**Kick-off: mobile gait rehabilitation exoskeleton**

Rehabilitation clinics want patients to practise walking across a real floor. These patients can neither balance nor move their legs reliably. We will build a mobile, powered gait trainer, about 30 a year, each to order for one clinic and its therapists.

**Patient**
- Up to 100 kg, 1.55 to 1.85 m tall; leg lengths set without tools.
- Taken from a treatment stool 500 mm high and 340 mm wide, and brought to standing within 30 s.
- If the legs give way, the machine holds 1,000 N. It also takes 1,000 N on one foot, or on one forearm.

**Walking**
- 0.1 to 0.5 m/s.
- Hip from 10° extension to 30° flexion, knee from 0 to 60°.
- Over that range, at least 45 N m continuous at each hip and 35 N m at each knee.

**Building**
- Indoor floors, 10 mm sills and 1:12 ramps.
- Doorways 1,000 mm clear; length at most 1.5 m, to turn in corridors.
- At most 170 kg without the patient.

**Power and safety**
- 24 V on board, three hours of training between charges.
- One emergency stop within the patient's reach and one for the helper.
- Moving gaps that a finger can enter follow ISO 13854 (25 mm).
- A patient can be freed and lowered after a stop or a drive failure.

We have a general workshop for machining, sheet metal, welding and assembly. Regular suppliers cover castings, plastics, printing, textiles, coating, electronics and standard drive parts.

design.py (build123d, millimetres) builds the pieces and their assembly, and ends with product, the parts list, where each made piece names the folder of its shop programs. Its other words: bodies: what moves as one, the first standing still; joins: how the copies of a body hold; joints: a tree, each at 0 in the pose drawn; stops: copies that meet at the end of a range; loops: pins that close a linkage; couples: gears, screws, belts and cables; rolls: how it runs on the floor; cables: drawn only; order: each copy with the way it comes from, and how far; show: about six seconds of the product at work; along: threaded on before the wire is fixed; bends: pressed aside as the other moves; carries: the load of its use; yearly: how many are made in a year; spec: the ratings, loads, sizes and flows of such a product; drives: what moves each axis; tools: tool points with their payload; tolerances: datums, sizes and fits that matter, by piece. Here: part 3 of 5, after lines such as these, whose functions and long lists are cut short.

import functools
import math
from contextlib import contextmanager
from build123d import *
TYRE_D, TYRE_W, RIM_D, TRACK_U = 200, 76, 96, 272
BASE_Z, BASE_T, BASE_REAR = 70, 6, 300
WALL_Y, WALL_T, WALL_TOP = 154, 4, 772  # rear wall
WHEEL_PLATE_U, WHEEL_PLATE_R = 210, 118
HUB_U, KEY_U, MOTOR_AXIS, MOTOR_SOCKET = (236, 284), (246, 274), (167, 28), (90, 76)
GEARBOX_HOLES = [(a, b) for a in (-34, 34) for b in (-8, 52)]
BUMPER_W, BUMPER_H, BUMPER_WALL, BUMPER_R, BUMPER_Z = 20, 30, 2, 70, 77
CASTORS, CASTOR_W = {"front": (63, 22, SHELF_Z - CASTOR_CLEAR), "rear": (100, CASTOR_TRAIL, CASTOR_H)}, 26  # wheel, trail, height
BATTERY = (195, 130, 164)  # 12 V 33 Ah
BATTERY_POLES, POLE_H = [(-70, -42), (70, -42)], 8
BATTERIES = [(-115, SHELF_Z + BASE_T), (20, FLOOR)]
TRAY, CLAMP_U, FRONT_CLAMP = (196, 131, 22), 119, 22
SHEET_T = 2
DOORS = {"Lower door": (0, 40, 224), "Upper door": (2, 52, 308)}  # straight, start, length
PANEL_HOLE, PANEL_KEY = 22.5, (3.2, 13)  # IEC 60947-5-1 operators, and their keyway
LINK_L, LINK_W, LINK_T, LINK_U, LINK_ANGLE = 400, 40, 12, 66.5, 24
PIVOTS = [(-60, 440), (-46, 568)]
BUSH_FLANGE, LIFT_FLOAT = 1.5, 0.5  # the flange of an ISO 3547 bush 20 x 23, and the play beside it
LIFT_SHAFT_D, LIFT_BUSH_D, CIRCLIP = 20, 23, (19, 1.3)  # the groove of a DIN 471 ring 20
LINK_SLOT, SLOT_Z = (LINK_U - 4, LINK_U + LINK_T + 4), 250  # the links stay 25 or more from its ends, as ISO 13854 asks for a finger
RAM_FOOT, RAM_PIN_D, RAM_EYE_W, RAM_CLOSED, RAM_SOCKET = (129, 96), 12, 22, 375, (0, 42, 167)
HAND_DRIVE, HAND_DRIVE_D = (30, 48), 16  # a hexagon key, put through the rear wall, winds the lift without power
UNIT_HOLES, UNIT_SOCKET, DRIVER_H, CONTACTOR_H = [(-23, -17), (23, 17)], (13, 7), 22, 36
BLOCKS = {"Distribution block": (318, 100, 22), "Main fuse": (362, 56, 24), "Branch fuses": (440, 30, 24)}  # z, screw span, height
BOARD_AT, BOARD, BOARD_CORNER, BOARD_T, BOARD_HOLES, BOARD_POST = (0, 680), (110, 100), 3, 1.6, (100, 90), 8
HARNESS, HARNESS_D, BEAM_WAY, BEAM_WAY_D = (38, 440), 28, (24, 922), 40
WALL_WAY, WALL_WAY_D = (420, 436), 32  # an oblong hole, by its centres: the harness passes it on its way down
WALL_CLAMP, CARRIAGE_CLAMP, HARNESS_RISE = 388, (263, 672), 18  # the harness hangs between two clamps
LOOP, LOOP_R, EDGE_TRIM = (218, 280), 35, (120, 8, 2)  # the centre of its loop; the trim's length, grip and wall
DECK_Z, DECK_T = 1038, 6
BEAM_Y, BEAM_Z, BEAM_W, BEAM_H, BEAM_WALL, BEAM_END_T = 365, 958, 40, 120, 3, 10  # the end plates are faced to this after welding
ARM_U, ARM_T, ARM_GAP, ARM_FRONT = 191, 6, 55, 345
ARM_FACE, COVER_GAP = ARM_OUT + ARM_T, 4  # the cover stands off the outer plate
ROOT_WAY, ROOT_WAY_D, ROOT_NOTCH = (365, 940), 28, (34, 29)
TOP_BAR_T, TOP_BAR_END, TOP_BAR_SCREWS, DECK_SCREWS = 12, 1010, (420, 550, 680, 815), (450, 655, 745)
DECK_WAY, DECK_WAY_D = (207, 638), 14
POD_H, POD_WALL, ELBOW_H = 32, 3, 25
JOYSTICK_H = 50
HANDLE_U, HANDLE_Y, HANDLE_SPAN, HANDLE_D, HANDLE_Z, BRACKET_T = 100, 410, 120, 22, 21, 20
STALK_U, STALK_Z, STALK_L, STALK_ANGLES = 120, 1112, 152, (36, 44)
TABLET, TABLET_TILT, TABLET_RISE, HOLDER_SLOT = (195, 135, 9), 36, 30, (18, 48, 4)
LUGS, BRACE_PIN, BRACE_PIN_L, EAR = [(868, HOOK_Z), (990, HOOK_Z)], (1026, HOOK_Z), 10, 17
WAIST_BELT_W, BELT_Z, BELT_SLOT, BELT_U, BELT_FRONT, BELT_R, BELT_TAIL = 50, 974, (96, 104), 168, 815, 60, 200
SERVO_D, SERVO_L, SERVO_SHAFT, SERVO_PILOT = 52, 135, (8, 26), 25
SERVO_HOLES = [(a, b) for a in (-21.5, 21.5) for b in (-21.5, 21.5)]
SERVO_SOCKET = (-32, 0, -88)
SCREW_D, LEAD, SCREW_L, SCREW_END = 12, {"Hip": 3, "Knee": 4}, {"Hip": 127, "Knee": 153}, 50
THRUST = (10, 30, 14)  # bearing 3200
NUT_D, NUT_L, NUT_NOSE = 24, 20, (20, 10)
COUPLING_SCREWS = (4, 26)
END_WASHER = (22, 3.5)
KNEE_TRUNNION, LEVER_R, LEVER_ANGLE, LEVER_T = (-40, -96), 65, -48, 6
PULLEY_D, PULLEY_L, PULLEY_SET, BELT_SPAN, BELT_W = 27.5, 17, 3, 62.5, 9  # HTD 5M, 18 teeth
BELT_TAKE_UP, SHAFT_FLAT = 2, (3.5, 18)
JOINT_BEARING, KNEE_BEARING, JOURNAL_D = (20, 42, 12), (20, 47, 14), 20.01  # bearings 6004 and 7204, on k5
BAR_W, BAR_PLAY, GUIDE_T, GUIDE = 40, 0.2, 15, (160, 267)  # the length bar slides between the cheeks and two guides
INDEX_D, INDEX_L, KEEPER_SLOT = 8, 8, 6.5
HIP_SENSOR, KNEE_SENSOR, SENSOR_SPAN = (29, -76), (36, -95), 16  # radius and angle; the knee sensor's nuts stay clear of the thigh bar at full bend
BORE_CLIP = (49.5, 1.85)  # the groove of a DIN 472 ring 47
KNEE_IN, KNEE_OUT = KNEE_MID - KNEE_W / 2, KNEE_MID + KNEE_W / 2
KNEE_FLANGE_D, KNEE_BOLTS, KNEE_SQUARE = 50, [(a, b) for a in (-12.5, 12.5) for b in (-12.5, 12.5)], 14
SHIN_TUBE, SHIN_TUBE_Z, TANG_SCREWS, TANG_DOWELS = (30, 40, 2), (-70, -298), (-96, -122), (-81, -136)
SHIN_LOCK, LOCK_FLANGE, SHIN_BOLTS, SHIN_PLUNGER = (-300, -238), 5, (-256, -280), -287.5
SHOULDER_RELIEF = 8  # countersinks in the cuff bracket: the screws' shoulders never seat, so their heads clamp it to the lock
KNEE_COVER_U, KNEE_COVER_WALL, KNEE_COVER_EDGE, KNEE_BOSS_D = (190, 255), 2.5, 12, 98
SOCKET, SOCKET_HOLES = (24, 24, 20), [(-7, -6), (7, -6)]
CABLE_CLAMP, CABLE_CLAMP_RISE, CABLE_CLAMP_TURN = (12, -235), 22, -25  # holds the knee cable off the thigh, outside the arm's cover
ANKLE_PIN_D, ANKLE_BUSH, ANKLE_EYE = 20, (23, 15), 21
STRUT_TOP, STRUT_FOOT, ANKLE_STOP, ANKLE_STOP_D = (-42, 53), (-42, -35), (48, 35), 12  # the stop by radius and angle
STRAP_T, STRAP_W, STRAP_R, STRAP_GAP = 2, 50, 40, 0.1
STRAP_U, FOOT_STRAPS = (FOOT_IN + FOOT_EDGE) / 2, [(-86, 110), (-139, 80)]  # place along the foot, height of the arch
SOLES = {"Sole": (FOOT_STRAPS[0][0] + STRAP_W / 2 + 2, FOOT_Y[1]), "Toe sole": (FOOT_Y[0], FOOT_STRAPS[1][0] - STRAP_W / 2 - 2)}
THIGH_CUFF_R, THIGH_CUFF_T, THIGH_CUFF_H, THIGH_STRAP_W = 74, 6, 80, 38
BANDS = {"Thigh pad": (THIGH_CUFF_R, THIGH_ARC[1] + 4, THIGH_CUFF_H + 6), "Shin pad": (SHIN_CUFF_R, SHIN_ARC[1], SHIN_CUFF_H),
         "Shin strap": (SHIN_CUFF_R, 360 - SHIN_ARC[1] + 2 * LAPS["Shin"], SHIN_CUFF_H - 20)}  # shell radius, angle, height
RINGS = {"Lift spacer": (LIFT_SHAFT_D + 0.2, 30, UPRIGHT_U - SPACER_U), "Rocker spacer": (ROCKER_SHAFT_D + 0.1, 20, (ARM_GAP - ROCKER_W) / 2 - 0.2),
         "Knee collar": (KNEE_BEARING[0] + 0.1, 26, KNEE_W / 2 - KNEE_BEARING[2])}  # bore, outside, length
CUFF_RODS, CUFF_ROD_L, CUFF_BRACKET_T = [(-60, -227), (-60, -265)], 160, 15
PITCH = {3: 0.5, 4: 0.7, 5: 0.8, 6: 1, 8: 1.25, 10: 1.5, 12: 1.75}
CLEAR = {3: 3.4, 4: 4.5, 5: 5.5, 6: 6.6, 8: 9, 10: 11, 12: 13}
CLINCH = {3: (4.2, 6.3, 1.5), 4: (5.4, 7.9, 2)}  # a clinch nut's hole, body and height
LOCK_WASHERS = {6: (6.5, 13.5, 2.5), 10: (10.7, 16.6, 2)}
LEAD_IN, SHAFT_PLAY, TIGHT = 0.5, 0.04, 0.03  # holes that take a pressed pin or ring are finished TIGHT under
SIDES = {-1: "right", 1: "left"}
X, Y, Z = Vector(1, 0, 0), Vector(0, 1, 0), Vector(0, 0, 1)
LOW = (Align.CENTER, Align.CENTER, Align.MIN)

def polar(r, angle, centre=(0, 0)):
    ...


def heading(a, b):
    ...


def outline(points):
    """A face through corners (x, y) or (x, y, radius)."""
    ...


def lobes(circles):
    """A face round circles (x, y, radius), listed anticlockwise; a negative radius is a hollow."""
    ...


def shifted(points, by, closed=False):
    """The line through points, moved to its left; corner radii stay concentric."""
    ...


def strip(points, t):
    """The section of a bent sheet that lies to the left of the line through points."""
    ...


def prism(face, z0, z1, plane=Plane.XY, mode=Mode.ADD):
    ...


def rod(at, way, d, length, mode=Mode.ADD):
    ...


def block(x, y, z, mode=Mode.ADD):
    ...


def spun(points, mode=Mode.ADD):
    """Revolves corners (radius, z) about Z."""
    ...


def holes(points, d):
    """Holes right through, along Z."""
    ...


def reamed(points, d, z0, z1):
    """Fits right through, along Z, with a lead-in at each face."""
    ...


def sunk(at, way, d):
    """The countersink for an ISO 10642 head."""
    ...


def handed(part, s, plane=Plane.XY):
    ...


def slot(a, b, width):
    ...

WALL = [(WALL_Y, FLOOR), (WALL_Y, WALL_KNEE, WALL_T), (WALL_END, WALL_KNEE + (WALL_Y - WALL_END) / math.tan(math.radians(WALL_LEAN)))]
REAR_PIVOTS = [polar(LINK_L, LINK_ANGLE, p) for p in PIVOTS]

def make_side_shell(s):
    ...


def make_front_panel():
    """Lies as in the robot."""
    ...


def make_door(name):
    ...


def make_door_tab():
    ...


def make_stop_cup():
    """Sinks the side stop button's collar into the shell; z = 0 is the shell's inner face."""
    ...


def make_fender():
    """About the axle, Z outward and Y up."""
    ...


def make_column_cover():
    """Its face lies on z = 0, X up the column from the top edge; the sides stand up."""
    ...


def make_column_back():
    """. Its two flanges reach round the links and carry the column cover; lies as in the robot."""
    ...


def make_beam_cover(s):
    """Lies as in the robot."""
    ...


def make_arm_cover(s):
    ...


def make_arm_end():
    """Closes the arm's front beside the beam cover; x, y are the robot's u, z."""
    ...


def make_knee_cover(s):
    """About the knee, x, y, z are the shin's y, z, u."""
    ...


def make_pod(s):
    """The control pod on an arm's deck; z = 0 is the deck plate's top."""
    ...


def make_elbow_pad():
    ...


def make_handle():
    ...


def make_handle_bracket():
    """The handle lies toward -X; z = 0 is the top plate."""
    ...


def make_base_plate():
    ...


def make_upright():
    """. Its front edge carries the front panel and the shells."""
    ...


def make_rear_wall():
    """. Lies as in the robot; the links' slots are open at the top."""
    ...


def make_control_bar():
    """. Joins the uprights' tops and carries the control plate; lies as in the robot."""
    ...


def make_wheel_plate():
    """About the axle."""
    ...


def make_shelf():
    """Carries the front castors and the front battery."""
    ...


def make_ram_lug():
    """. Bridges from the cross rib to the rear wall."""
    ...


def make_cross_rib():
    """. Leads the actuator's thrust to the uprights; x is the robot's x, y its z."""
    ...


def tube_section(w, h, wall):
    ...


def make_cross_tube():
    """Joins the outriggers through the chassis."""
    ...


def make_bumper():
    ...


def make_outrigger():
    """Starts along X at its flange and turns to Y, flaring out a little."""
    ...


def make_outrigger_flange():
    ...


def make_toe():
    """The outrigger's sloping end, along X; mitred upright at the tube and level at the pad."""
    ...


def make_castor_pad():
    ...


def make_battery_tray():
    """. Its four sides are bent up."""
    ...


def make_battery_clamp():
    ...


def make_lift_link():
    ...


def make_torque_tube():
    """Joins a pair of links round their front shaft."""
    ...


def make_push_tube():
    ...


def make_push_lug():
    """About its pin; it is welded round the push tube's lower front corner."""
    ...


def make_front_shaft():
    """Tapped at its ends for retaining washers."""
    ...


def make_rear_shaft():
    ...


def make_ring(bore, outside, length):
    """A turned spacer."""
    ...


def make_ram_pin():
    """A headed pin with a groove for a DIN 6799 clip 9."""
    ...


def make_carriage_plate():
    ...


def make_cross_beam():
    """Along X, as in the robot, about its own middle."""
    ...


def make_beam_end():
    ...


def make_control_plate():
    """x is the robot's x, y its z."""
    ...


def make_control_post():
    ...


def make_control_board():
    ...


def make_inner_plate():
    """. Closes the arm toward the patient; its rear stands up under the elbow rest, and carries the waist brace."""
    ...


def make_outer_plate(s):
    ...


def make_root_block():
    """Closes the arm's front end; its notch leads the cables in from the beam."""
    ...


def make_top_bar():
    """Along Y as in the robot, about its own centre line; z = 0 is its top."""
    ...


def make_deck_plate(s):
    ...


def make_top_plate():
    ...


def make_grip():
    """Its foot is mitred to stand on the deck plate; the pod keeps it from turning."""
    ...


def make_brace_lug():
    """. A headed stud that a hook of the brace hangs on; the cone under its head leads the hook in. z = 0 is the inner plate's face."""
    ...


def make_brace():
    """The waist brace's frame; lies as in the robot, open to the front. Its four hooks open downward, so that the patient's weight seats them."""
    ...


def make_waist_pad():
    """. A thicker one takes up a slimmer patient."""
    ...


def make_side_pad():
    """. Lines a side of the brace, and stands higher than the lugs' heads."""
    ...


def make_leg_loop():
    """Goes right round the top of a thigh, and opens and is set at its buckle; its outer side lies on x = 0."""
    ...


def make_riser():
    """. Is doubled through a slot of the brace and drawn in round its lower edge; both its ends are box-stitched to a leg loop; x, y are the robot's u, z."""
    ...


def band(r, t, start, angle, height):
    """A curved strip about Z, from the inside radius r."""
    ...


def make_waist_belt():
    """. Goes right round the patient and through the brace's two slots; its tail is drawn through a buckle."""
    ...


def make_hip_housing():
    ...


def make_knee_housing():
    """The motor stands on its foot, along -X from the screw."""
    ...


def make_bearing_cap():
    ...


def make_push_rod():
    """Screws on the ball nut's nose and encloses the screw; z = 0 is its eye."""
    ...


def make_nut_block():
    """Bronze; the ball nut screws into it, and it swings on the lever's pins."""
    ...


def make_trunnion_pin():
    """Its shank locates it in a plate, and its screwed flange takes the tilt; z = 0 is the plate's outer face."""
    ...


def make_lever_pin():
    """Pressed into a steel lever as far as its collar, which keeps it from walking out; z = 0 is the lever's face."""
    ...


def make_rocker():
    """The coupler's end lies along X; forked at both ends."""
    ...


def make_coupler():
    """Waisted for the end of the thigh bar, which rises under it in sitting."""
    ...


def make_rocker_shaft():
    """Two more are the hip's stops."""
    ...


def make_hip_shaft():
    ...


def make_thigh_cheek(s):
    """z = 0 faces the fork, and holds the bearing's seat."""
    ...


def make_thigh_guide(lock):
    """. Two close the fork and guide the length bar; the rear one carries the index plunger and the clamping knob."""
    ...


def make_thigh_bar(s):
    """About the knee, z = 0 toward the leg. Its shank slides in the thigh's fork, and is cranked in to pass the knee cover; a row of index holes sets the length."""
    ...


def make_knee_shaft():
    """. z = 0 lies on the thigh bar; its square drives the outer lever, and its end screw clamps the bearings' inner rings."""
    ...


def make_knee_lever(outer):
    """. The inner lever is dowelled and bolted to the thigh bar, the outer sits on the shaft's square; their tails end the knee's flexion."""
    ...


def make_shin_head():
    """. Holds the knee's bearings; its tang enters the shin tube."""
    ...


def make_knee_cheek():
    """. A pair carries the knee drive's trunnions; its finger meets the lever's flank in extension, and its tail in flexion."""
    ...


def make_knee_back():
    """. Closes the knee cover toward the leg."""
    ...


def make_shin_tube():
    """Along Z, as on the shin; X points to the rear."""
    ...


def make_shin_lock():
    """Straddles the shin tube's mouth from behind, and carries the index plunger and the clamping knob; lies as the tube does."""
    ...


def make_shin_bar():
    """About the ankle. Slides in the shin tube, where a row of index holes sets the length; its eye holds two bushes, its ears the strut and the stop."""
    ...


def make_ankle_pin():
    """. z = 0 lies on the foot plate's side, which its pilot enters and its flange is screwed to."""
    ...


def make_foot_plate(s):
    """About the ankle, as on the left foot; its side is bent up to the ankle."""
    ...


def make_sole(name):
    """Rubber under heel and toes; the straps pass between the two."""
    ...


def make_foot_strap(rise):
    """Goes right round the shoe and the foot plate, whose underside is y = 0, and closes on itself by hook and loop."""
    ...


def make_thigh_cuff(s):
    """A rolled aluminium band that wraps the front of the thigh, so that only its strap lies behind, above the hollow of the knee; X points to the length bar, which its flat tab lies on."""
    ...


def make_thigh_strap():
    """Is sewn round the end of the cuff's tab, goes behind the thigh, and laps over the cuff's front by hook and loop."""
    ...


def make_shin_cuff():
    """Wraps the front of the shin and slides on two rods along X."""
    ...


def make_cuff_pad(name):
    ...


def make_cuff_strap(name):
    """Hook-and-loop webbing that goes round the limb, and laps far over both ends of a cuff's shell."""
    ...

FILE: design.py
def make_cuff_bracket():
    """Takes the shin lock's two screws, and carries the cuff's rods."""
    front = CUFF_RODS[0][0] - 12
    with BuildPart() as bracket:
        prism(outline([(14, -222, 5), (-30, -222, 10), (front, -214, 8), (front, -278, 8), (-20, -290, 10), (14, -290, 5)]), 0, CUFF_BRACKET_T)
        holes([(0, z) for z in SHIN_BOLTS], 5)
        for z in SHIN_BOLTS:
            for face, way in ((0, Z), (CUFF_BRACKET_T, -Z)):
                add(Solid.make_cone(SHOULDER_RELIEF / 2, 5 / 2, (SHOULDER_RELIEF - 5) / 2, Plane((0, z, face), z_dir=way)), mode=Mode.SUBTRACT)
        reamed(CUFF_RODS, 8 - TIGHT, 0, CUFF_BRACKET_T)
    return bracket.part


# ================================================================ bought parts
HEADS = {"ISO4762": {3: (5.5, 3), 4: (7, 4), 5: (8.5, 5), 6: (10, 6), 8: (13, 8), 10: (16, 10)},
         "ISO7380": {3: (5.7, 1.65), 4: (7.6, 2.2), 5: (9.5, 2.75), 6: (10.5, 3.3), 8: (14, 4.4)},
         "TAPPING": {2.9: (5.5, 2.4), 3.5: (6.6, 2.9)}}
KEYS = {3: 2, 4: 2.5, 5: 3, 6: 4, 8: 5, 10: 8}


def hexagon(across, z0, z1, mode=Mode.ADD):
    prism(outline([polar(across / math.sqrt(3), 60 * k) for k in range(6)]), z0, z1, mode=mode)


def make_screw(standard, d, length):
    r = d / 2
    D, h = HEADS[standard][d] if standard in HEADS else (2.24 * d, 0)
    head = {"ISO4762": [(r, 0), (D / 2, 0), (D / 2, 0.9 * h), (D / 2 - 0.1 * h, h), (0, h)], "ISO10642": [(r, r - D / 2), (D / 2, 0), (0, 0)], "ISO4026": [(r, 0), (0, 0)]}
    with BuildPart() as screw:
        spun([(0, -length), (0.8 * r, -length), (r, 0.2 * r - length)] + head.get(standard, [(r, 0), (D / 2, 0), (D / 2, 0.15 * h), (0.45 * D, 0.45 * h), (0.22 * D, h), (0, h)]))
        hexagon(0.5 * d if standard in ("ISO4026", "TAPPING") else KEYS[d], h - (0.55 * h or 0.4 * d), h, Mode.SUBTRACT)
    return screw.part


def make_nut(d, across, height, collar=0):
    with BuildPart() as nut:
        hexagon(across, 0, height)
        if collar:
            rod((0, 0, height), Z, 0.9 * across, collar)
        holes([(0, 0)], d)
    return nut.part


def make_flange_nut():
    with BuildPart() as nut:
        rod((0, 0, 0), Z, 9.5, 1)
        hexagon(7, 1, 4.7)
        holes([(0, 0)], 4)
    return nut.part


def make_end_washer():
    with BuildPart() as washer:
        add(make_sleeve(CLEAR[5], *END_WASHER))
        sunk((0, 0, END_WASHER[1]), -Z, 5)
    return washer.part


def make_sleeve(bore, outside, length, flange=0):
    """Washers, bushes and bearing rings; a flange lies below z = 0."""
    with BuildPart() as sleeve:
        rod((0, 0, 0), Z, outside, length)
        if flange:
            rod((0, 0, 0), -Z, flange, BUSH_FLANGE)
        holes([(0, 0)], bore)
    return sleeve.part


def make_insert():
    with BuildPart() as insert:
        rod((0, 0, 0), -Z, 6, 8)
        holes([(0, 0)], 5)
    return insert.part


def make_dowel(d, length):
    r, c = d / 2, d / 10
    with BuildPart() as dowel:
        spun([(0, 0), (r - c, 0), (r, c), (r, length - c), (r - c, length), (0, length)])
    return dowel.part


def make_clip():
    with BuildPart() as clip:
        add(make_sleeve(9, 18.5, 1.1))
        prism(outline([(0, -3.8), (12, -5), (12, 5), (0, 3.8)]), 0, 2, mode=Mode.SUBTRACT)
    return clip.part


def make_circlip():
    with BuildPart() as ring:
        add(make_sleeve(CIRCLIP[0], 24.2, 1.2))
        block((CIRCLIP[0] / 2, 13.5), (-4.5, 4.5), (0, 1.2))
        block((0, 15), (-0.8, 0.8), (0, 2), Mode.SUBTRACT)
        holes([(11.7, s * 2.7) for s in SIDES], 2)
    return ring.part


def make_bore_clip():
    with BuildPart() as ring:
        add(make_sleeve(42.5, BORE_CLIP[0], 1.75))
        block((17.5, 22.5), (-6.5, 6.5), (0, 1.75))
        block((0, 30), (-2, 2), (0, 2), Mode.SUBTRACT)
        holes([(20, s * 4.2) for s in SIDES], 2.5)
    return ring.part


def make_clinch_nut(d):
    hole, body, height = CLINCH[d]
    with BuildPart() as nut:
        spun([(d / 2, -0.9), (hole / 2, -0.9), (hole / 2, 0), (body / 2, 0), (body / 2, height), (d / 2, height)])
    return nut.part


def make_threaded_rod(d, length):
    with BuildPart() as bar:
        rod((0, 0, 0), -Z, d, length)
    return bar.part


def make_standoff(d, across, length, stud):
    with BuildPart() as post:
        hexagon(across, 0, length)
        rod((0, 0, 0), -Z, d, stud)
        rod((0, 0, length), -Z, d, min(length - 1.5, 10), Mode.SUBTRACT)
    return post.part


def make_shoulder_screw(d, length, m, screwed):
    """z = 0 is the shoulder's end."""
    r, (head, h) = d / 2 - 0.01, {6: (5, 4.5), 8: (6.5, 5.5)}[d]
    with BuildPart() as screw:
        spun([(0, -screwed), (m / 2, -screwed), (m / 2, 0), (r, 0), (r, length), (head, length), (head, length + h), (0, length + h)])
        hexagon(d / 2, length + 2, length + h, Mode.SUBTRACT)
    return screw.part


def make_star_knob():
    """z = 0 is its tip."""
    with BuildPart() as knob:
        spun([(0, 0), (3, 0), (4, 1), (4, 20), (7, 20), (7, 29), (16, 32, 2), (16, 40, 3), (0, 40)])
        holes([polar(18, 60 * k) for k in range(6)], 10)
    return knob.part


def make_plunger(wall):
    """z = 0 is the end of its body, which is screwed through a wall; its pin points to -Z."""
    r = INDEX_D / 2 - 0.02
    with BuildPart() as plunger:
        spun([(0, -INDEX_L), (r - 1, -INDEX_L), (r, 1 - INDEX_L), (r, 0), (6, 0), (6, wall + 7), (5, wall + 7), (5, wall + 16), (10.5, wall + 19, 1), (10.5, wall + 26, 3), (0, wall + 26)])
        hexagon(14, wall, wall + 6)
    return plunger.part


def make_brace_pin():
    """Its pin is bevelled toward +X, so that the brace pushes it back on its way down."""
    r = INDEX_D / 2 - 0.02
    with BuildPart() as latch:
        add(make_plunger(ARM_T))
        rod((0, 0, 0), -Z, 2 * r, BRACE_PIN_L)
        prism(outline([(r, 0), (r, -BRACE_PIN_L), (1 - r, -BRACE_PIN_L)]), -r, r, Plane.XZ, Mode.SUBTRACT)
    return latch.part


def make_belt_buckle():
    half, grip = WAIST_BELT_W / 2, 2 * STRAP_T + STRAP_GAP
    with BuildPart() as buckle:
        prism(outline([(-35, 4, 2), (35, 4, 2), (35, -grip - 7, 5), (-35, -grip - 4, 2)]), -half - 5, half + 5)
        block((-40, 40), (0.1 - grip, -0.1), (-half - 6, half), Mode.SUBTRACT)
    return buckle.part


def make_strap_buckle():
    r = THIGH_CUFF_R + THIGH_CUFF_T
    with BuildPart() as buckle:
        add(band(r - 2, 7, -9, 18, THIGH_STRAP_W + 8))
        add(Pos(0, 0, -5) * band(r, STRAP_T, -10, 20, THIGH_STRAP_W + 10), mode=Mode.SUBTRACT)
    return buckle.part


def make_thumb_screw():
    with BuildPart() as screw:
        spun([(0, -12), (2.5, -12), (2.5, 0), (5, 0), (5, 7), (10, 7, 1), (10, 11, 1), (0, 11)])
    return screw.part


def make_tube_plug():
    with BuildPart() as plug:
        prism(Face(tube_section(BUMPER_W, BUMPER_H, BUMPER_WALL).outer_wire()), 0, 4)
        prism(Face(tube_section(BUMPER_W, BUMPER_H, BUMPER_WALL).inner_wires()[0]), -10, 0)
    return plug.part


def make_wall_grommet():
    """Its flange lies below z = 0, and its length along X."""
    ends = [(e * (WALL_WAY[1] - WALL_WAY[0]) / 2, 0) for e in SIDES]
    with BuildPart() as grommet:
        prism(slot(*ends, WALL_WAY_D + 2 * TIGHT), 0, WALL_T + 1)
        prism(slot(*ends, WALL_WAY_D + 6), -BUSH_FLANGE, 0)
        prism(slot(*ends, WALL_WAY_D - 4), -BUSH_FLANGE, WALL_T + 1, mode=Mode.SUBTRACT)
    return grommet.part


def make_cable_clamp(bore, rise, width):
    """z = 0 lies on the plate that its stud is screwed into; the cable passes along X."""
    with BuildPart() as clamp:
        rod((0, 0, -9), Z, 6, 9)
        hexagon(10, 0, rise)
        rod((-width / 2, 0, rise), X, bore + 6, width)
        rod((-width / 2, 0, rise), X, bore, width, Mode.SUBTRACT)
    return clamp.part


def make_edge_trim():
    """Grips the column cover's lower edge, which lies on x = 0."""
    length, grip, wall = EDGE_TRIM
    with BuildPart() as trim:
        prism(outline([(-wall - 1, -wall, wall + 0.5), (grip, -wall, 1), (grip, SHEET_T + wall, 1), (-wall - 1, SHEET_T + wall, wall + 0.5)]), -length / 2, length / 2, Plane.XZ)
        block((0, grip), (-length, length), (0, SHEET_T), Mode.SUBTRACT)
    return trim.part


def make_brush(s):
    """Closes a slot of the rear wall, from inside; the two links part its bristles."""
    u0, u1 = LINK_SLOT
    line = [(WALL_Y, SLOT_Z), WALL[1], polar(12, heading(WALL[2], WALL[1]), WALL[2])]
    with BuildPart() as brush:
        prism(strip(line, 3), u1, u1 + 14, Plane.YZ)
        prism(strip(shifted(line, 1), 1), u0, u1, Plane.YZ)
        for front, rear in zip(PIVOTS, REAR_PIVOTS):
            prism(slot(front, rear, LINK_W + 2), u0, LINK_U + LINK_T + 0.2, Plane.YZ, Mode.SUBTRACT)
    return handed(brush.part, s, Plane.YZ)


def make_gearmotor(s):
    """About the axle; x, y, z are the robot's y, z, u."""
    face, (mid, rise) = WHEEL_PLATE_U, MOTOR_AXIS
    with BuildPart() as case:
        prism(outline([(-48, -22, 12), (48, -22, 12), (48, 68, 12), (-48, 68, 12)]), face - 82, face)
        rod((0, 0, face), Z, 30, 12)
        rod((48, rise, mid), X, 76, 142)
        rod((190, rise, mid), X, 64, 35)  # brake and encoder
        block((MOTOR_SOCKET[0], MOTOR_SOCKET[0] + 26), (rise + 30, MOTOR_SOCKET[1] + 7), (mid - 11, mid + 11))  # keyed socket
        block((225, 231), (22, 58), (mid - 4, mid + 4))  # freewheel lever
        rod((0, 0, face + 12), -Z, 20.06, 42, Mode.SUBTRACT)
        for at in GEARBOX_HOLES:
            rod((*at, face), -Z, 8, 16, Mode.SUBTRACT)
    return handed(case.part, s)


def make_wheel_shaft():
    with BuildPart() as shaft:
        spun([(0, WHEEL_PLATE_U - 29.9), (10, WHEEL_PLATE_U - 29.9), (10, HUB_U[0]), (8.49, HUB_U[0]), (8.49, HUB_U[1] - 1), (6, HUB_U[1] - 1), (6, HUB_U[1] + 20), (0, HUB_U[1] + 20)])
        block((-2.5, 2.5), (5.5, 10), KEY_U, Mode.SUBTRACT)
    return shaft.part


def make_key():
    with BuildPart() as key:
        block((-2.5, 2.5), (5.5, 10.5), KEY_U)
    return key.part


def make_hub():
    r, u0, u1 = RIM_D / 2, TRACK_U - TYRE_W / 2 + 3, TRACK_U + TYRE_W / 2 - 1
    with BuildPart() as hub:
        spun([(8.5, HUB_U[0]), (16, HUB_U[0]), (16, 268), (r - 6, 268), (r - 6, u0), (r, u0), (r, u1, 2), (r - 6, u1, 2), (r - 8, 296), (r - 13, 296), (r - 13, 303, 1), (r - 17, 303, 1), (r - 20, HUB_U[1]), (8.5, HUB_U[1])])
        for k in range(4):
            rod((*polar(22, 45 + 90 * k), HUB_U[1]), Z, 9, 6)
        block((-2.51, 2.51), (0, 10.8), HUB_U, Mode.SUBTRACT)
    return hub.part

def make_tyre():
    u0, u1 = TRACK_U - TYRE_W / 2, TRACK_U + TYRE_W / 2
    with BuildPart() as tyre:
        spun([(RIM_D / 2, u0 + 4), (RIM_D / 2 + 12, u0, 20), (TYRE_D / 2, u0, 30), (TYRE_D / 2, u1, 30), (RIM_D / 2 + 12, u1, 20), (RIM_D / 2, u1 - 4)])
    return tyre.part


def make_castor_stem(length):
    with BuildPart() as stem:
        spun([(0, -22), (9, -22), (9, -18), (6, -18), (6, -12), (20, -12), (20, -6), (0, -6)])
        hexagon(22, -6, 0)
        rod((0, 0, 0), Z, 12, length)
    return stem.part


def make_castor_fork(kind):
    """The wheel trails toward -Y."""
    d, trail, h = CASTORS[kind]
    axle, half = (-trail, d / 2 - h), CASTOR_W / 2 + 0.5
    with BuildPart() as fork:
        rod((0, 0, -17.9), Z, 46, 5.8)
        for s in SIDES:
            prism(lobes([(*axle, 11 if kind == "front" else 36), (8, -26, 12), (-10, -26, 12)]), *sorted((s * half, s * (half + (3 if kind == "front" else 7)))), Plane.YZ)
        rod((-half, *axle), X, 10, 2 * half)
        rod((0, 0, -18.5), Z, 12.1, 7, Mode.SUBTRACT)
        if kind == "rear":
            block((-half, half), (-52, -20), (-24, -14))
    return fork.part


def make_castor_wheel(kind):
    r, half = CASTORS[kind][0] / 2, CASTOR_W / 2
    with BuildPart() as wheel:
        spun([(5.04, -half), (r, -half, 8), (r, half, 8), (5.04, half)])
    return wheel.part


def make_castor_pedal():
    with BuildPart() as pedal:
        prism(outline([(-52, -16), (-72, -26, 6), (-98, -62, 3), (-90, -66, 3), (-66, -33, 6), (-52, -24)]), -9, 9, Plane.YZ)
    return pedal.part


def make_battery():
    with BuildPart() as battery:
        Box(*BATTERY, align=LOW)
        fillet(battery.edges(), 4)
        for at in BATTERY_POLES:
            rod((*at, BATTERY[2]), Z, 16, POLE_H)
    return battery.part


def make_ram_case():
    """From its foot's eye, along Z."""
    with BuildPart() as case:
        prism(lobes([(0, 0, 12), (0, 24, 12)]), -RAM_EYE_W / 2, RAM_EYE_W / 2, Plane.XZ)
        prism(outline([(-23, -24, 12), (23, -24, 12), (23, 64, 20), (-23, 64, 20)]), 24, 72)
        rod((0, 0, 72), Z, 40, RAM_CLOSED - 100)
        rod((0, RAM_SOCKET[1], 72), Z, 42, 85)
        rod(RAM_SOCKET, -Z, 14, 10)  # keyed socket
        prism(outline([polar(3.5, 60 * k, HAND_DRIVE) for k in range(6)]), -23, -15, Plane.YZ, Mode.SUBTRACT)
        rod((0, 0, 76), Z, 25.1, RAM_CLOSED, Mode.SUBTRACT)
        rod((0, -20, 0), Y, RAM_PIN_D + 0.02, 40, Mode.SUBTRACT)
    return case.part


def make_ram_rod():
    """z = 0 is its eye."""
    with BuildPart() as push:
        prism(lobes([(0, -18, 5), (0, 0, 12)]), -RAM_EYE_W / 2, RAM_EYE_W / 2, Plane.XZ)
        rod((0, 0, -17), -Z, 25, RAM_CLOSED - 94)
        rod((0, -20, 0), Y, RAM_PIN_D + 0.02, 40, Mode.SUBTRACT)
    return push.part


def make_servo():
    """z = 0 is its flange; the shaft points along Z."""
    with BuildPart() as case:
        block(*[(-SERVO_D / 2, SERVO_D / 2)] * 2, (-5, 0))
        rod((0, 0, 0), Z, SERVO_PILOT - 0.04, 2.5)
        rod((0, 0, -5), -Z, SERVO_D, 92)
        rod((0, 0, -97), -Z, 44, SERVO_L - 97)  # brake and encoder
        block((SERVO_SOCKET[0] - 6, -20), (-8, 8), (SERVO_SOCKET[2], SERVO_SOCKET[2] + 22))  # keyed socket
        rod((0, 0, 2.5), -Z, SERVO_SHAFT[0] + 0.06, 32.5, Mode.SUBTRACT)
        holes(SERVO_HOLES, CLEAR[4])
    return case.part


def make_servo_shaft():
    with BuildPart() as shaft:
        rod((0, 0, -29.9), Z, SERVO_SHAFT[0], 29.9 + SERVO_SHAFT[1])
        block((-5, 5), (SHAFT_FLAT[0], 5), (SERVO_SHAFT[1] - SHAFT_FLAT[1], SERVO_SHAFT[1]), Mode.SUBTRACT)
    return shaft.part


LOCK_THREAD = (-THRUST[2], -THRUST[2] - 8)


def make_ball_screw(length):
    """z = 0 is the shoulder that bears on the thrust bearing."""
    with BuildPart() as screw:
        spun([(0, -SCREW_END), (4, -SCREW_END), (4, LOCK_THREAD[1]), (5, LOCK_THREAD[1]), (5, 0), (7.5, 0), (7.5, 6), (SCREW_D / 2, 6), (SCREW_D / 2, length), (0, length)])
        block((-5, 5), (SHAFT_FLAT[0], 5), (-SCREW_END, SHAFT_FLAT[1] - SCREW_END), Mode.SUBTRACT)
    return screw.part


def make_ball_nut():
    """Its threaded nose points along Z."""
    with BuildPart() as nut:
        spun([(SCREW_D / 2 + 0.03, -NUT_L), (NUT_D / 2, -NUT_L), (NUT_D / 2, 0), (NUT_NOSE[0] / 2, 0), (NUT_NOSE[0] / 2, NUT_NOSE[1]), (SCREW_D / 2 + 0.03, NUT_NOSE[1])])
    return nut.part


def make_coupling():
    with BuildPart() as coupling:
        add(make_sleeve(8, 20, 30))
        for z in COUPLING_SCREWS:
            rod((3, 6.5, z), X, 4.5, 10, Mode.SUBTRACT)  # a clamp screw
    return coupling.part


def make_pulley(flange):
    """One flange, at the height named; the flat of its bore drives, and its set screw only keeps it on."""
    r = PULLEY_D / 2
    with BuildPart() as pulley:
        spun([(4, 0), (9, 0), (9, 6), (r, 6), (r, PULLEY_L), (4, PULLEY_L)])
        add(Pos(0, 0, flange) * make_sleeve(20, PULLEY_D + 4.5, 0.7))
        block((-3, 3), (SHAFT_FLAT[0], 5), (0, PULLEY_L))
        rod((0, 0, PULLEY_SET), Y, 4, 10, Mode.SUBTRACT)
    return pulley.part


def make_belt():
    with BuildPart() as belt:
        prism(lobes([(-BELT_SPAN, 0, PULLEY_D / 2 + 1.7), (0, 0, PULLEY_D / 2 + 1.7)]), 0, BELT_W)
        prism(lobes([(-BELT_SPAN, 0, PULLEY_D / 2), (0, 0, PULLEY_D / 2)]), 0, BELT_W, mode=Mode.SUBTRACT)
    return belt.part


def make_sensor():
    with BuildPart() as head:
        block((-6, 6), (-12, 12), (0, 3.5))
        holes([(0, s * SENSOR_SPAN / 2) for s in SIDES], CLEAR[3])
    return head.part


def make_strut(fixed):
    """From its eye along Z; the eye lies off the middle."""
    with BuildPart() as part:
        rod((0, -4, 0), Y, 14, 12)
        rod((0, 0, 5), Z, 6, 52)
        if fixed:
            rod((0, 0, 9), Z, 15, 51)
            rod((0, 0, 12), Z, 6.06, 50, Mode.SUBTRACT)
        rod((0, -10, 0), Y, 8.03, 20, Mode.SUBTRACT)
    return part.part


def make_unit(height):
    """A servo driver or the contactor, on its mounting foot, with two sockets, and between them a small one for the brake release or the coil."""
    with BuildPart() as unit:
        block((-27, 27), (-22, 22), (0, 3))
        block((-19, 19), (-22, 22), (3, height))
        for s in SIDES:
            block((-14, 14), (s * UNIT_SOCKET[0] - 5, s * UNIT_SOCKET[0] + 5), (height, height + UNIT_SOCKET[1]))
        block((-8, 8), (-3, 3), (height, height + UNIT_SOCKET[1]))
        holes(UNIT_HOLES, CLEAR[3])
    return unit.part


def make_terminal_block(span, height):
    """A fuse holder or the distribution block."""
    with BuildPart() as holder:
        block((-span / 2 - 6, span / 2 + 6), (-11, 11), (0, 3))
        block((6 - span / 2, span / 2 - 6), (-11, 11), (3, height))
        holes([(s * span / 2, 0) for s in SIDES], CLEAR[3])
    return holder.part


def make_socket():
    """With the knee cable's plug in it, along X; it is screwed down from either face."""
    with BuildPart() as socket:
        Box(*SOCKET, align=LOW)
        rod((0, 0, SOCKET[2] / 2), X, 16, SOCKET[0] / 2 + 6)
        for at in SOCKET_HOLES:
            rod((*at, 0), Z, 3, SOCKET[2], Mode.SUBTRACT)
    return socket.part


def make_operator(top, barrel=22):
    """A panel part of 22 mm; top is its outline (radius, z) above the panel."""
    with BuildPart() as operator:
        spun([(0, -barrel), (11, -barrel), (11, 0), *top, (0, top[-1][1])])
    return operator.part


def make_joystick():
    width, reach = PANEL_KEY
    with BuildPart() as stick:
        add(make_operator([(17, 0), (17, 6), (12, 16), (6, 20), (6, 24), (10, 29), (10, JOYSTICK_H, 4)]))
        rod((0, 0, JOYSTICK_H - 12), -Y, 10, 12)  # the dead-man trigger faces away from the patient, and must be squeezed
        block((0.1 - width / 2, width / 2 - 0.1), (10, reach - 0.2), (0.5 - POD_WALL, 0))
    return stick.part


def make_mushroom():
    with BuildPart() as button:
        spun([(0, 0), (12, 0), (12, 2), (18, 3), (18, 12, 4), (0, 13)])
    return button.part


def make_lamp_lens(height):
    with BuildPart() as lens:
        rod((0, 0, 0), Z, 25, height)
    return lens.part


def make_lock():
    with BuildPart() as lock:
        spun([(0, -14), (9.5, -14), (9.5, 0), (12.5, 0), (12.5, 1.5), (9, 4), (0, 4)])
        block((-1, 1), (-4, 4), (1, 4), Mode.SUBTRACT)  # keyway
    return lock.part


def make_lock_cam():
    with BuildPart() as cam:
        prism(outline([(-8, -16), (17, -16), (17, -6), (30, -6), (30, -4), (15, -4), (15, -14), (-8, -14)]), -7, 7, Plane.YZ)
    return cam.part


STALK = [(HANDLE_Y, STALK_Z)]
for lean in STALK_ANGLES:
    STALK.append(polar(STALK_L, lean, STALK[-1]))


def make_stalk_clamp():
    """Grips the handle; z = 0 is the first swivel."""
    drop = DECK_Z + DECK_T + HANDLE_Z - STALK_Z
    with BuildPart() as clamp:
        prism(outline([(-17, drop - 12, 3), (17, drop - 12, 3), (17, drop + 17, 8), (10, -14), (-10, -14), (-17, drop + 17, 8)]), -15, 15, Plane.YZ)
        rod((-19, 0, 0), X, 40, 38)
        rod((19, 0, 0), X, 28, 14)
        prism(lobes([(0, drop - 30, HANDLE_D / 2), (0, drop, HANDLE_D / 2)]), -20, 20, Plane.YZ, Mode.SUBTRACT)
        rod((0, 0, 0), (0, *polar(1, STALK_ANGLES[0])), 14, 30, Mode.SUBTRACT)
    return clamp.part


def make_stalk_rod():
    with BuildPart() as bar:
        rod((0, 0, 12), Z, 14, STALK_L - 24)
    return bar.part


def make_stalk_elbow():
    with BuildPart() as elbow:
        rod((-24, 0, 0), X, 34, 44)
        rod((20, 0, 0), X, 10, 8)
        rod((28, 0, 0), X, 22, 8)
        for angle in (STALK_ANGLES[0] + 180, STALK_ANGLES[1]):
            rod((0, 0, 0), (0, *polar(1, angle)), 14, 30, Mode.SUBTRACT)
    return elbow.part


def make_stalk_head():
    """Z is the tablet's normal."""
    with BuildPart() as head:
        spun([(0, -19), (14, -19, 3), (14, -2), (27, 2, 2), (27, 12), (0, 12)])
        rod((12, 0, -8), X, 6, 28)
        rod((40, -8, -8), Y, 7, 22)
        rod((0, 0, 0), (0, *polar(1, 270 - TABLET_TILT + STALK_ANGLES[1])), 14, 30, Mode.SUBTRACT)
        rod((0, 0, 12), -Z, 5, 9, Mode.SUBTRACT)
    return head.part


def make_tablet_holder():
    half = TABLET[1] / 2
    with BuildPart() as holder:
        prism(outline([(-half - 4, 0, 2), (half + 4, 0, 2), (half + 4, TABLET[2] + 8, 1), (half - 4, TABLET[2] + 8), (half - 4, TABLET[2] + 5), (half, TABLET[2] + 5), (half, 5), (-half, 5), (-half, TABLET[2] + 5), (4 - half, TABLET[2] + 5), (4 - half, TABLET[2] + 8), (-half - 4, TABLET[2] + 8, 1)]), -28, 28, Plane.YZ)
        holes([(0, -TABLET_RISE)], CLEAR[5])
        sunk((0, -TABLET_RISE, 5), -Z, 5)
        prism(slot(*[(0, y) for y in HOLDER_SLOT[:2]], HOLDER_SLOT[2]), 0, 5, mode=Mode.SUBTRACT)
    return holder.part


def make_tablet():
    with BuildPart() as tablet:
        with BuildSketch():
            RectangleRounded(*TABLET[:2], 10)
        extrude(amount=TABLET[2])
        fillet(tablet.faces().sort_by(Axis.Z)[0].edges(), 3)
        with BuildSketch(Plane.XY.offset(TABLET[2])):
            Rectangle(TABLET[0] - 24, TABLET[1] - 24)
        extrude(amount=-0.3, mode=Mode.SUBTRACT)
    return tablet.part


def make_plug():
    with BuildPart() as plug:
        spun([(0, 0), (3.5, 0), (7, -16), (7, -34, 2), (0, -34)])
    return plug.part


# ================================================================ the parts list
STEEL, S355, ALU, SHEET_ALU, STAINLESS = "mild steel S235", "structural steel S355", "aluminium 6061-T6", "aluminium 5052-H32", "stainless steel 303"
BLACK, WHITE, ANODISED = "#1c1c1c paint", "#eef0f6 paint", "black anodised"
pieces, makers = {}, {}


def made(name, material, finish, maker, *sizes, **more):
    pieces[name] = {"folder": name.lower().replace(" ", "_"), "material": material, "finish": finish, **more}
    makers[name] = functools.cache(functools.partial(maker, *sizes))
    return name


def bought(name, what, maker, *sizes, **more):
    pieces[name] = {"bought": what, **more}
    makers[name] = functools.cache(functools.partial(maker, *sizes))
    return name


def thread(male, d, start, end, pitch=None):
    return {"male": male, "d": d, "pitch": pitch or PITCH[d], "from": list(start), "to": list(end)}


def on_axis(male, d, z0, z1, pitch=None):
    return thread(male, d, (0, 0, z0), (0, 0, z1), pitch)


for name, maker in {"Base plate": make_base_plate, "Upright": make_upright, "Rear wall": make_rear_wall, "Control bar": make_control_bar, "Wheel plate": make_wheel_plate, "Shelf": make_shelf, "Ram lug": make_ram_lug, "Cross rib": make_cross_rib,
                    "Bumper": make_bumper, "Battery tray": make_battery_tray, "Battery clamp": make_battery_clamp}.items():
    made(name, STEEL, BLACK, maker)
for name, maker in {"Cross tube": make_cross_tube, "Lift link": make_lift_link, "Torque tube": make_torque_tube, "Push tube": make_push_tube, "Push lug": make_push_lug, "Carriage plate": make_carriage_plate, "Cross beam": make_cross_beam, "Beam end": make_beam_end}.items():
    made(name, S355, BLACK, maker)
for name, maker in {"Outrigger": make_outrigger, "Outrigger flange": make_outrigger_flange, "Outrigger toe": make_toe, "Castor pad": make_castor_pad}.items():
    made(name, S355, WHITE, maker)
for name, maker in {"Front panel": make_front_panel, "Door tab": make_door_tab, "Column cover": make_column_cover, "Column back": make_column_back, "Arm end": make_arm_end, "Knee back": make_knee_back}.items():
    made(name, SHEET_ALU, BLACK, maker)
for name, maker in {"Inner plate": make_inner_plate, "Root block": make_root_block, "Top bar": make_top_bar, "Grip": make_grip, "Top plate": make_top_plate, "Handle": make_handle, "Handle bracket": make_handle_bracket, "Waist brace": make_brace,
                    "Coupler": make_coupler, "Shin head": make_shin_head, "Knee cheek": make_knee_cheek, "Shin tube": make_shin_tube, "Shin lock": make_shin_lock,
                    "Shin bar": make_shin_bar, "Cuff bracket": make_cuff_bracket}.items():
    made(name, ALU, ANODISED, maker)
for name, maker in {"Control plate": make_control_plate, "Control post": make_control_post, "Hip housing": make_hip_housing, "Knee housing": make_knee_housing, "Bearing cap": make_bearing_cap, "Push rod": make_push_rod}.items():
    made(name, ALU, "aluminium", maker)
for name, maker in {"Hip shaft": make_hip_shaft, "Brace lug": make_brace_lug}.items():
    made(name, STAINLESS, "stainless steel", maker)
for name, maker in {"Front shaft": make_front_shaft, "Rear shaft": make_rear_shaft, "Ram pin": make_ram_pin, "Rocker shaft": make_rocker_shaft, "Knee shaft": make_knee_shaft, "Trunnion pin": make_trunnion_pin,
                    "Lever pin": make_lever_pin, "Ankle pin": make_ankle_pin}.items():
    made(name, "alloy steel 42CrMo4", "steel", maker)
for name, maker in {"Stop cup": make_stop_cup, "Shin cuff": make_shin_cuff}.items():
    made(name, "PA12", "black plastic", maker)
for name in DOORS:
    made(name, SHEET_ALU, BLACK, make_door, name)
for s, side in SIDES.items():
    made(f"Side shell {side}", "ABS", "#eef0f6 plastic", make_side_shell, s)
    made(f"Arm cover {side}", "ABS", "#eef0f6 plastic", make_arm_cover, s)
    made(f"Beam cover {side}", "PA12", WHITE, make_beam_cover, s)
    made(f"Knee cover {side}", "PA12", WHITE, make_knee_cover, s)
    made(f"Pod {side}", "PA12", "black plastic", make_pod, s)
    made(f"Deck plate {side}", ALU, ANODISED, make_deck_plate, s)
    made(f"Outer plate {side}", ALU, ANODISED, make_outer_plate, s)
    made(f"Thigh cheek {side}", ALU, ANODISED, make_thigh_cheek, s)
    made(f"Thigh bar {side}", ALU, ANODISED, make_thigh_bar, s)
    made(f"Thigh cuff {side}", ALU, ANODISED, make_thigh_cuff, s)
    made(f"Foot plate {side}", SHEET_ALU, BLACK, make_foot_plate, s)
made("Thigh block", ALU, ANODISED, make_thigh_guide, False)
made("Thigh lock", ALU, ANODISED, make_thigh_guide, True)
made("Side pad", "foam", "black foam", make_side_pad)
made("Fender", "PA12", WHITE, make_fender)
made("Inner lever", S355, "zinc steel", make_knee_lever, False)
made("Outer lever", S355, "zinc steel", make_knee_lever, True)
made("Rocker", ALU, "dark grey anodised", make_rocker)
made("Nut block", "phosphor bronze", "bronze", make_nut_block)
made("Control board", "FR4", "green plastic", make_control_board)
made("Elbow pad", "foam", "black foam", make_elbow_pad)
made("Waist pad", "foam", "black foam", make_waist_pad)
for name in SOLES:
    made(name, "rubber", "black rubber", make_sole, name)
for name in RINGS:
    made(name, ALU, "aluminium", make_ring, *RINGS[name])
for name in BANDS:
    made(name, *(("foam", "black foam", make_cuff_pad) if name.endswith("pad") else ("fabric", "black fabric", make_cuff_strap)), name)
for name, maker in {"Thigh strap": make_thigh_strap, "Waist belt": make_waist_belt}.items():
    made(name, "fabric", "black fabric", maker)
for name, maker in {"Leg loop": make_leg_loop, "Riser": make_riser}.items():
    made(name, "fabric", "#cfd8d6 fabric", maker)
for name, (_, rise) in zip(("Instep strap", "Toe strap"), FOOT_STRAPS):
    made(name, "fabric", "black fabric", make_foot_strap, rise)
for name, y in (("Base plate", BATTERIES[1][0]), ("Shelf", BATTERIES[0][0] + FRONT_CLAMP)):
    pieces[name]["threads"] = [thread(False, 6, (s * CLAMP_U, y, BASE_T), (s * CLAMP_U, y, 0)) for s in SIDES]

GEARMOTOR = "wheelchair drive motor 24 V 200 W, geared 32:1, with encoder and power-off brake"
for s, side in SIDES.items():
    bought(f"Gearmotor {side}", GEARMOTOR, make_gearmotor, s, finish="black paint", grams=5000, threads=[thread(False, 8, (*at, s * WHEEL_PLATE_U), (*at, s * (WHEEL_PLATE_U - 16))) for at in GEARBOX_HOLES])
bought("Wheel shaft", GEARMOTOR, make_wheel_shaft, finish="steel", grams=210, threads=[on_axis(True, 12, HUB_U[1] + 20, HUB_U[1] - 1)])
bought("Wheel key", "parallel key DIN 6885 5x5x28", make_key, finish="steel", grams=5)
WHEEL = "drive wheel 200 x 76, foam-filled tyre on a keyed 4 inch hub"
bought("Hub", WHEEL, make_hub, finish="#a8987e paint", material=ALU, grams=550)
bought("Tyre", WHEEL, make_tyre, finish="#2a2826 rubber", material="rubber", grams=1100)
for kind, what, stem, finish, fork, wheel in (("front", "swivel castor 63 mm, 80 kg, stem M12", 24, "zinc steel", 130, 80), ("rear", "medical swivel castor 100 mm, 110 kg, with brake and direction lock, stem M12", 18, "#e8e4da plastic", 260, 170)):
    bought(f"Castor stem {kind}", what, make_castor_stem, stem, finish="zinc steel", material=STEEL, grams=110, threads=[on_axis(True, 12, stem, 0)])
    bought(f"Castor fork {kind}", what, make_castor_fork, kind, finish=finish, material=STEEL, grams=fork)
    bought(f"Castor wheel {kind}", what, make_castor_wheel, kind, finish="#3a3a3c rubber", grams=wheel)
bought("Brake pedal", what, make_castor_pedal, finish="#a8403a plastic", grams=12)
bought("Lock pedal", what, make_castor_pedal, finish="#2fa596 plastic", grams=12)
bought("Bumper plug", "tube insert 30 x 20", make_tube_plug, finish="black plastic", material="HDPE", grams=4)
bought("Battery", "sealed lead battery 12 V 33 Ah", make_battery, finish="dark grey plastic", grams=10300)
RAM = "linear actuator 24 V 250 W, 9 kN, 200 mm stroke, 10 mm/s, self-locking lead screw with safety nut, end switches, potentiometer and hand drive"
bought("Lift actuator", RAM, make_ram_case, finish="grey plastic", grams=3400)
bought("Lift rod", RAM, make_ram_rod, finish="steel", material=STEEL, grams=700)
SERVO = "brushless servo motor 52 mm, 24 V 200 W, 0.64 N m at 3000 rpm, with encoder, thermistor and power-off brake"
bought("Servo", SERVO, make_servo, finish="black paint", grams=1250)
bought("Servo rotor", SERVO, make_servo_shaft, finish="steel", grams=22)
for kind, length in SCREW_L.items():
    what = f"ball screw {SCREW_D} x {LEAD[kind]}, {length} long with a machined end, nut with wipers and nose M20x1"
    bought(f"{kind} ball screw", what, make_ball_screw, length, finish="steel", material="bearing steel 100Cr6", threads=[on_axis(True, 10, LOCK_THREAD[1], LOCK_THREAD[0], 1)])
    bought(f"{kind} ball nut", what, make_ball_nut, finish="steel", material="bearing steel 100Cr6", grams=65, threads=[on_axis(True, NUT_NOSE[0], NUT_NOSE[1], 0, 1)])
THRUST_BEARING = "double-row angular contact ball bearing 3200-2RS 10x30x14"
bought("Thrust inner ring", THRUST_BEARING, make_sleeve, THRUST[0], 16, THRUST[2], finish="steel", grams=14)
bought("Thrust outer ring", THRUST_BEARING, make_sleeve, 16.3, THRUST[1], THRUST[2], finish="steel", grams=36)
bought("Bearing inner ring", "BEARING 6004", make_sleeve, JOINT_BEARING[0], 27, JOINT_BEARING[2])
bought("Bearing outer ring", "BEARING 6004", make_sleeve, 27.4, *JOINT_BEARING[1:])
KNEE_PAIR = "angular contact ball bearing 7204 B-2RS 20x47x14, for paired mounting"
bought("Knee inner ring", KNEE_PAIR, make_sleeve, KNEE_BEARING[0], 30, KNEE_BEARING[2], finish="steel", grams=40)
bought("Knee outer ring", KNEE_PAIR, make_sleeve, 30.4, *KNEE_BEARING[1:], finish="steel", grams=70)
bought("Locknut", "self-locking bearing locknut M10x1, 16 across flats x 8", make_nut, 10, 16, 8, finish="black steel", material=STEEL, threads=[on_axis(False, 10, 0, 8, 1)])
bought("Coupling", "clamp shaft coupling 20 x 30, bores 8", make_coupling, finish="aluminium", grams=22)
for name, side, flange in (("Pulley", "far from", PULLEY_L - 0.7), ("Motor pulley", "next to", 6)):
    bought(name, f"toothed pulley HTD 5M, 18 teeth, D bore 8, one flange {side} the hub", make_pulley, flange, finish="aluminium", grams=20, threads=[thread(False, 4, (0, 9, PULLEY_SET), (0, SHAFT_FLAT[0], PULLEY_SET))])
bought("Belt", "toothed belt HTD 215-5M-9", make_belt, finish="black rubber", material="rubber", grams=8)
bought("Flange nut", "serrated flange nut DIN 6923 M4", make_flange_nut, finish="zinc steel", material=STEEL, threads=[on_axis(False, 4, 0, 4.7)])
bought("Angle sensor", "magnetic absolute encoder read head 5 V", make_sensor, finish="black plastic", grams=4)
bought("Hip magnet ring", "magnetic encoder ring 25 x 44", make_sleeve, 25.04, 44, 4, finish="dark grey plastic", grams=20)
bought("Knee magnet ring", "magnetic encoder ring 50 x 58", make_sleeve, KNEE_FLANGE_D + 0.04, 58, 4, finish="dark grey plastic", grams=15)
STRUT = "self-centring spring and friction damper strut, 30 mm stroke, 150 N"
bought("Ankle strut", STRUT, make_strut, True, finish="black paint", grams=55)
bought("Ankle strut rod", STRUT, make_strut, False, finish="steel", grams=20)
bought("Shoulder screw", "shoulder screw 8 x 12, M6", make_shoulder_screw, 8, 12.4, 6, 6, finish="black steel", material=STEEL, grams=11, threads=[on_axis(True, 6, -6, 0)])
bought("Lock screw", "shoulder screw 6 x 50, M5", make_shoulder_screw, 6, SHIN_TUBE[1] + 2 * LOCK_FLANGE, 5, 9.5, finish="black steel", material=STEEL, grams=15, threads=[on_axis(True, 5, -9.5, 0)])
bought("Star knob", "star knob DIN 6336, 32 mm, with screw M8x20", make_star_knob, finish="black plastic", grams=24, threads=[on_axis(True, 8, 0, 20)])
bought("Knob insert", "steel thread insert M8, outside M12, 15 long", make_sleeve, 8, 12, GUIDE_T, finish="zinc steel", material=STEEL, threads=[on_axis(True, 12, 0, GUIDE_T), on_axis(False, 8, 0, GUIDE_T)])
bought("Index plunger", "sprung index plunger, pin 8, M12, with locknut", make_plunger, GUIDE_T, finish="black steel", material=STEEL, grams=34, threads=[on_axis(True, 12, 0, GUIDE_T)])
bought("Thumb screw", "knurled thumb screw DIN 464 M5x12", make_thumb_screw, finish="black steel", material=STEEL, grams=14, threads=[on_axis(True, 5, -12, 0)])
bought("Insert", "INSERT M5x8", make_insert)
for name, size in {"Link bush": (10.04, 12, 10), "Rocker bush": (16.03, 18, 20), "Trunnion bush": (8.04, 10, 6)}.items():
    bought(name, f"plain bush, PTFE-lined bronze, {size[0]:.0f} x {size[1]} x {size[2]}", make_sleeve, *size, finish="bronze", material="phosphor bronze")
for name, size in {"Lift bush": (LIFT_SHAFT_D + 0.03, LIFT_BUSH_D, 10), "Ankle bush": (ANKLE_PIN_D + 0.03, *ANKLE_BUSH)}.items():
    bought(name, f"flanged plain bush ISO 3547, PTFE-lined bronze, {size[0]:.0f} x {size[1]} x {size[2] + BUSH_FLANGE}, flange 30 x {BUSH_FLANGE}", make_sleeve, *size, 30, finish="bronze", material="phosphor bronze")
bought("Ankle stop", "hardened dowel pin ISO 8734, 12 m6 x 50", make_dowel, ANKLE_STOP_D, 50, finish="steel", material="bearing steel 100Cr6")
bought("Clip", "DIN6799 9", make_clip)
bought("Circlip", "circlip DIN 471 20 x 1.2", make_circlip, finish="black steel", material="spring steel", flexible=True)
bought("Bore circlip", "circlip DIN 472 47 x 1.75", make_bore_clip, finish="black steel", material="spring steel", flexible=True)
bought("Clinch nut", "CLINCH M3", make_clinch_nut, 3)
bought("Clinch nut M4", "CLINCH M4", make_clinch_nut, 4)
bought("Arm cable bush", "nylon cable bush 28 x 16", make_sleeve, ROOT_WAY_D - 3, ROOT_WAY_D, ARM_T + BEAM_END_T, finish="black plastic", material="PA6")
bought("Deck cable bush", "nylon cable bush 14 x 18", make_sleeve, DECK_WAY_D - 2.5, DECK_WAY_D, DECK_T + TOP_BAR_T, DECK_WAY_D + 4, finish="black plastic", material="PA6")
bought("Tie rod", "ROD M6x190", make_threaded_rod, 6, 190)
bought("Nut M6", "ISO7040 M6", make_nut, 6, 10, 5.2, 1.8)
bought("Cable bush", "nylon cable bush for a 28 mm hole", make_sleeve, HARNESS_D - 3, HARNESS_D, 6, HARNESS_D + 4, finish="black plastic", material="PA6")
bought("Beam cable bush", "nylon cable bush for a 40 mm hole", make_sleeve, BEAM_WAY_D - 2, BEAM_WAY_D, 4, BEAM_WAY_D + 4, finish="black plastic", material="PA6")
bought("Wall grommet", "oval nylon cable bush for a hole 32 x 48", make_wall_grommet, finish="black plastic", material="PA6")
bought("Harness clamp", "rubber-lined pipe clamp 22 to 25 mm, with stud M6", make_cable_clamp, HARNESS_D - 3, HARNESS_RISE, 20, finish="zinc steel", grams=30, threads=[on_axis(True, 6, -9, 0)])
bought("Cable clamp", "rubber-lined cable clamp 10 mm, on a post with stud M6", make_cable_clamp, 10, CABLE_CLAMP_RISE, 12, finish="black steel", grams=18, threads=[on_axis(True, 6, -9, 0)])
bought("Edge trim", "clip-on rubber edge trim with steel core, for 2 mm sheet, 120 long", make_edge_trim, finish="black rubber", material="rubber")
for s, side in SIDES.items():
    bought(f"Slot brush {side}", "self-adhesive strip brush, bristles 20 mm", make_brush, s, finish="black plastic", material="PA6", flexible=True)
bought("Shaft end washer", "countersunk end washer for M5, 22 x 3.5", make_end_washer, finish="black steel", material=STEEL)
bought("Cover spacer", "nylon spacer 4.5 x 12 x 4", make_sleeve, CLEAR[4], 12, COVER_GAP, finish="black plastic", material="PA6")
for d, (bore, outside, t) in LOCK_WASHERS.items():
    bought(f"Lock washer M{d}", f"wedge-lock washer pair {bore} x {outside} x {t}", make_sleeve, bore, outside, t, finish="zinc steel", material=STEEL)
bought("Nut M12", "ISO7040 M12", make_nut, 12, 18, 10.8, 3.6)
bought("Shaft washer", "large washer DIN 440, 9 x 28 x 3", make_sleeve, CLEAR[8], 28, 3, finish="zinc steel", material=STEEL)
bought("Lever washer", "large washer DIN 440, 6.6 x 22 x 2", make_sleeve, CLEAR[6], 22, 2, finish="zinc steel", material=STEEL)

bought("Cuff rod", "hardened and ground stainless guide shaft 8 m6 x 160", make_dowel, 8, CUFF_ROD_L, finish="stainless steel", material="stainless steel 420")
bought("Washer M12", "ISO7089 M12", make_sleeve, 13, 24, 2.5)
bought("Back spacer", "spacer sleeve 4.5 x 8 x 6", make_sleeve, CLEAR[4], 8, KNEE_IN - LEVER_T - KNEE_COVER_U[0], finish="aluminium", material=ALU)
bought("Board standoff", "hexagon standoff M3 x 8, male-female", make_standoff, 3, 5.5, BOARD_POST, 5, finish="brass", material="brass C360", threads=[on_axis(True, 3, -5, 0), on_axis(False, 3, BOARD_POST, 1.5)])
bought("Servo driver", "servo driver 24 V, 15 A, 30 A peak, CAN, with safe torque off, brake output, and a brake release input on a socket of its own", make_unit, DRIVER_H, finish="#2c4f8a paint", grams=90)
bought("Contactor", "contactor 24 V coil 2 W, 100 A, with mirror contact", make_unit, CONTACTOR_H, finish="black plastic", grams=190)
bought("Main fuse", "fuse holder with 60 A fuse", make_terminal_block, *BLOCKS["Main fuse"][1:], finish="red plastic", grams=45)
bought("Branch fuses", "three-way blade fuse holder with fuses of 3 A, 5 A and 15 A", make_terminal_block, *BLOCKS["Branch fuses"][1:], finish="black plastic", grams=15)
bought("Distribution block", "distribution block 24 V 100 A, 2 poles, 7 outlets fused 30 A and one fused 1 A", make_terminal_block, *BLOCKS["Distribution block"][1:], finish="black plastic", grams=110)
bought("Knee socket", "keyed hybrid socket and plug, 3 poles 20 A and 12 poles 2 A", make_socket, finish="black plastic", grams=25,
       threads=[thread(False, 3, (*at, 0), (*at, SOCKET[2])) for at in SOCKET_HOLES])
BARREL = [on_axis(True, 22, -12, 0, 1)]
STOP = "emergency stop button 22 mm, 2 normally closed contacts, 24 V 3 A"
bought("Deck stop", STOP, make_operator, [(16, 0), (16, 24)], finish="#f2d21e plastic", grams=25, threads=BARREL)
bought("Side stop", STOP, make_operator, [(15, 0), (15, 4)], finish="#f2d21e plastic", grams=20, threads=BARREL)
bought("Stop mushroom", STOP, make_mushroom, finish="#c0281e plastic", grams=8)
bought("Joystick", "Hall joystick 22 mm, 5 V, two opposed outputs an axis, with dead-man trigger", make_joystick, finish="black plastic", grams=60, threads=[on_axis(True, 22, -12, -POD_WALL, 1)])
bought("Brake release", "flush push button 22 mm, 1 normally open contact, 24 V 5 A", make_operator, [(15, 0), (15, 4)], finish="black plastic", grams=20, threads=BARREL)
bought("Main switch", "key switch 22 mm, 24 V 10 A", make_operator, [(15, 0), (14, 8)], finish="black plastic", grams=35, threads=BARREL)
bought("Charging socket", "charging socket 22 mm, 3 poles with drive inhibit, 24 V 10 A", make_operator, [(15, 0), (15, 4)], finish="black plastic", grams=25, threads=BARREL)
LAMP, LAMP_BASE, LAMP_GREEN = "LED signal tower 25 mm, 24 V 1 W", 108, 30
bought("Signal lamp", LAMP, make_operator, [(15, 0), (15, 6), (12.5, 8), (12.5, LAMP_BASE)], finish="#d5dde4 plastic", grams=55, threads=BARREL)
bought("Lamp green lens", LAMP, make_lamp_lens, LAMP_GREEN, finish="#c4f5dc plastic", grams=10)
bought("Lamp white lens", LAMP, make_lamp_lens, 55, finish="white plastic", grams=15)
bought("Panel nut", "panel nut M22x1", make_nut, 22, 26, 4, finish="black plastic", grams=2, threads=[on_axis(False, 22, 0, 4, 1)])
LOCK = "cam lock 19 mm"
bought("Cam lock", LOCK, make_lock, finish="chrome", grams=30, threads=[on_axis(True, 19, -14, 0, 1)])
bought("Lock nut", LOCK, make_nut, 19, 22, 3, finish="zinc steel", grams=4, threads=[on_axis(False, 19, 0, 3, 1)])
bought("Lock cam", LOCK, make_lock_cam, finish="zinc steel", grams=8)
bought("Brace pin", "spring latch M12 with bevelled pin 8, locknut, and a switch 24 V that closes with the pin right out", make_brace_pin, finish="stainless steel", material=STAINLESS, grams=34, threads=[on_axis(True, 12, 0, ARM_T)])
bought("Belt buckle", "side-release buckle with length adjuster for 50 mm webbing, 2 kN", make_belt_buckle, finish="black plastic", material="PA6", grams=40)
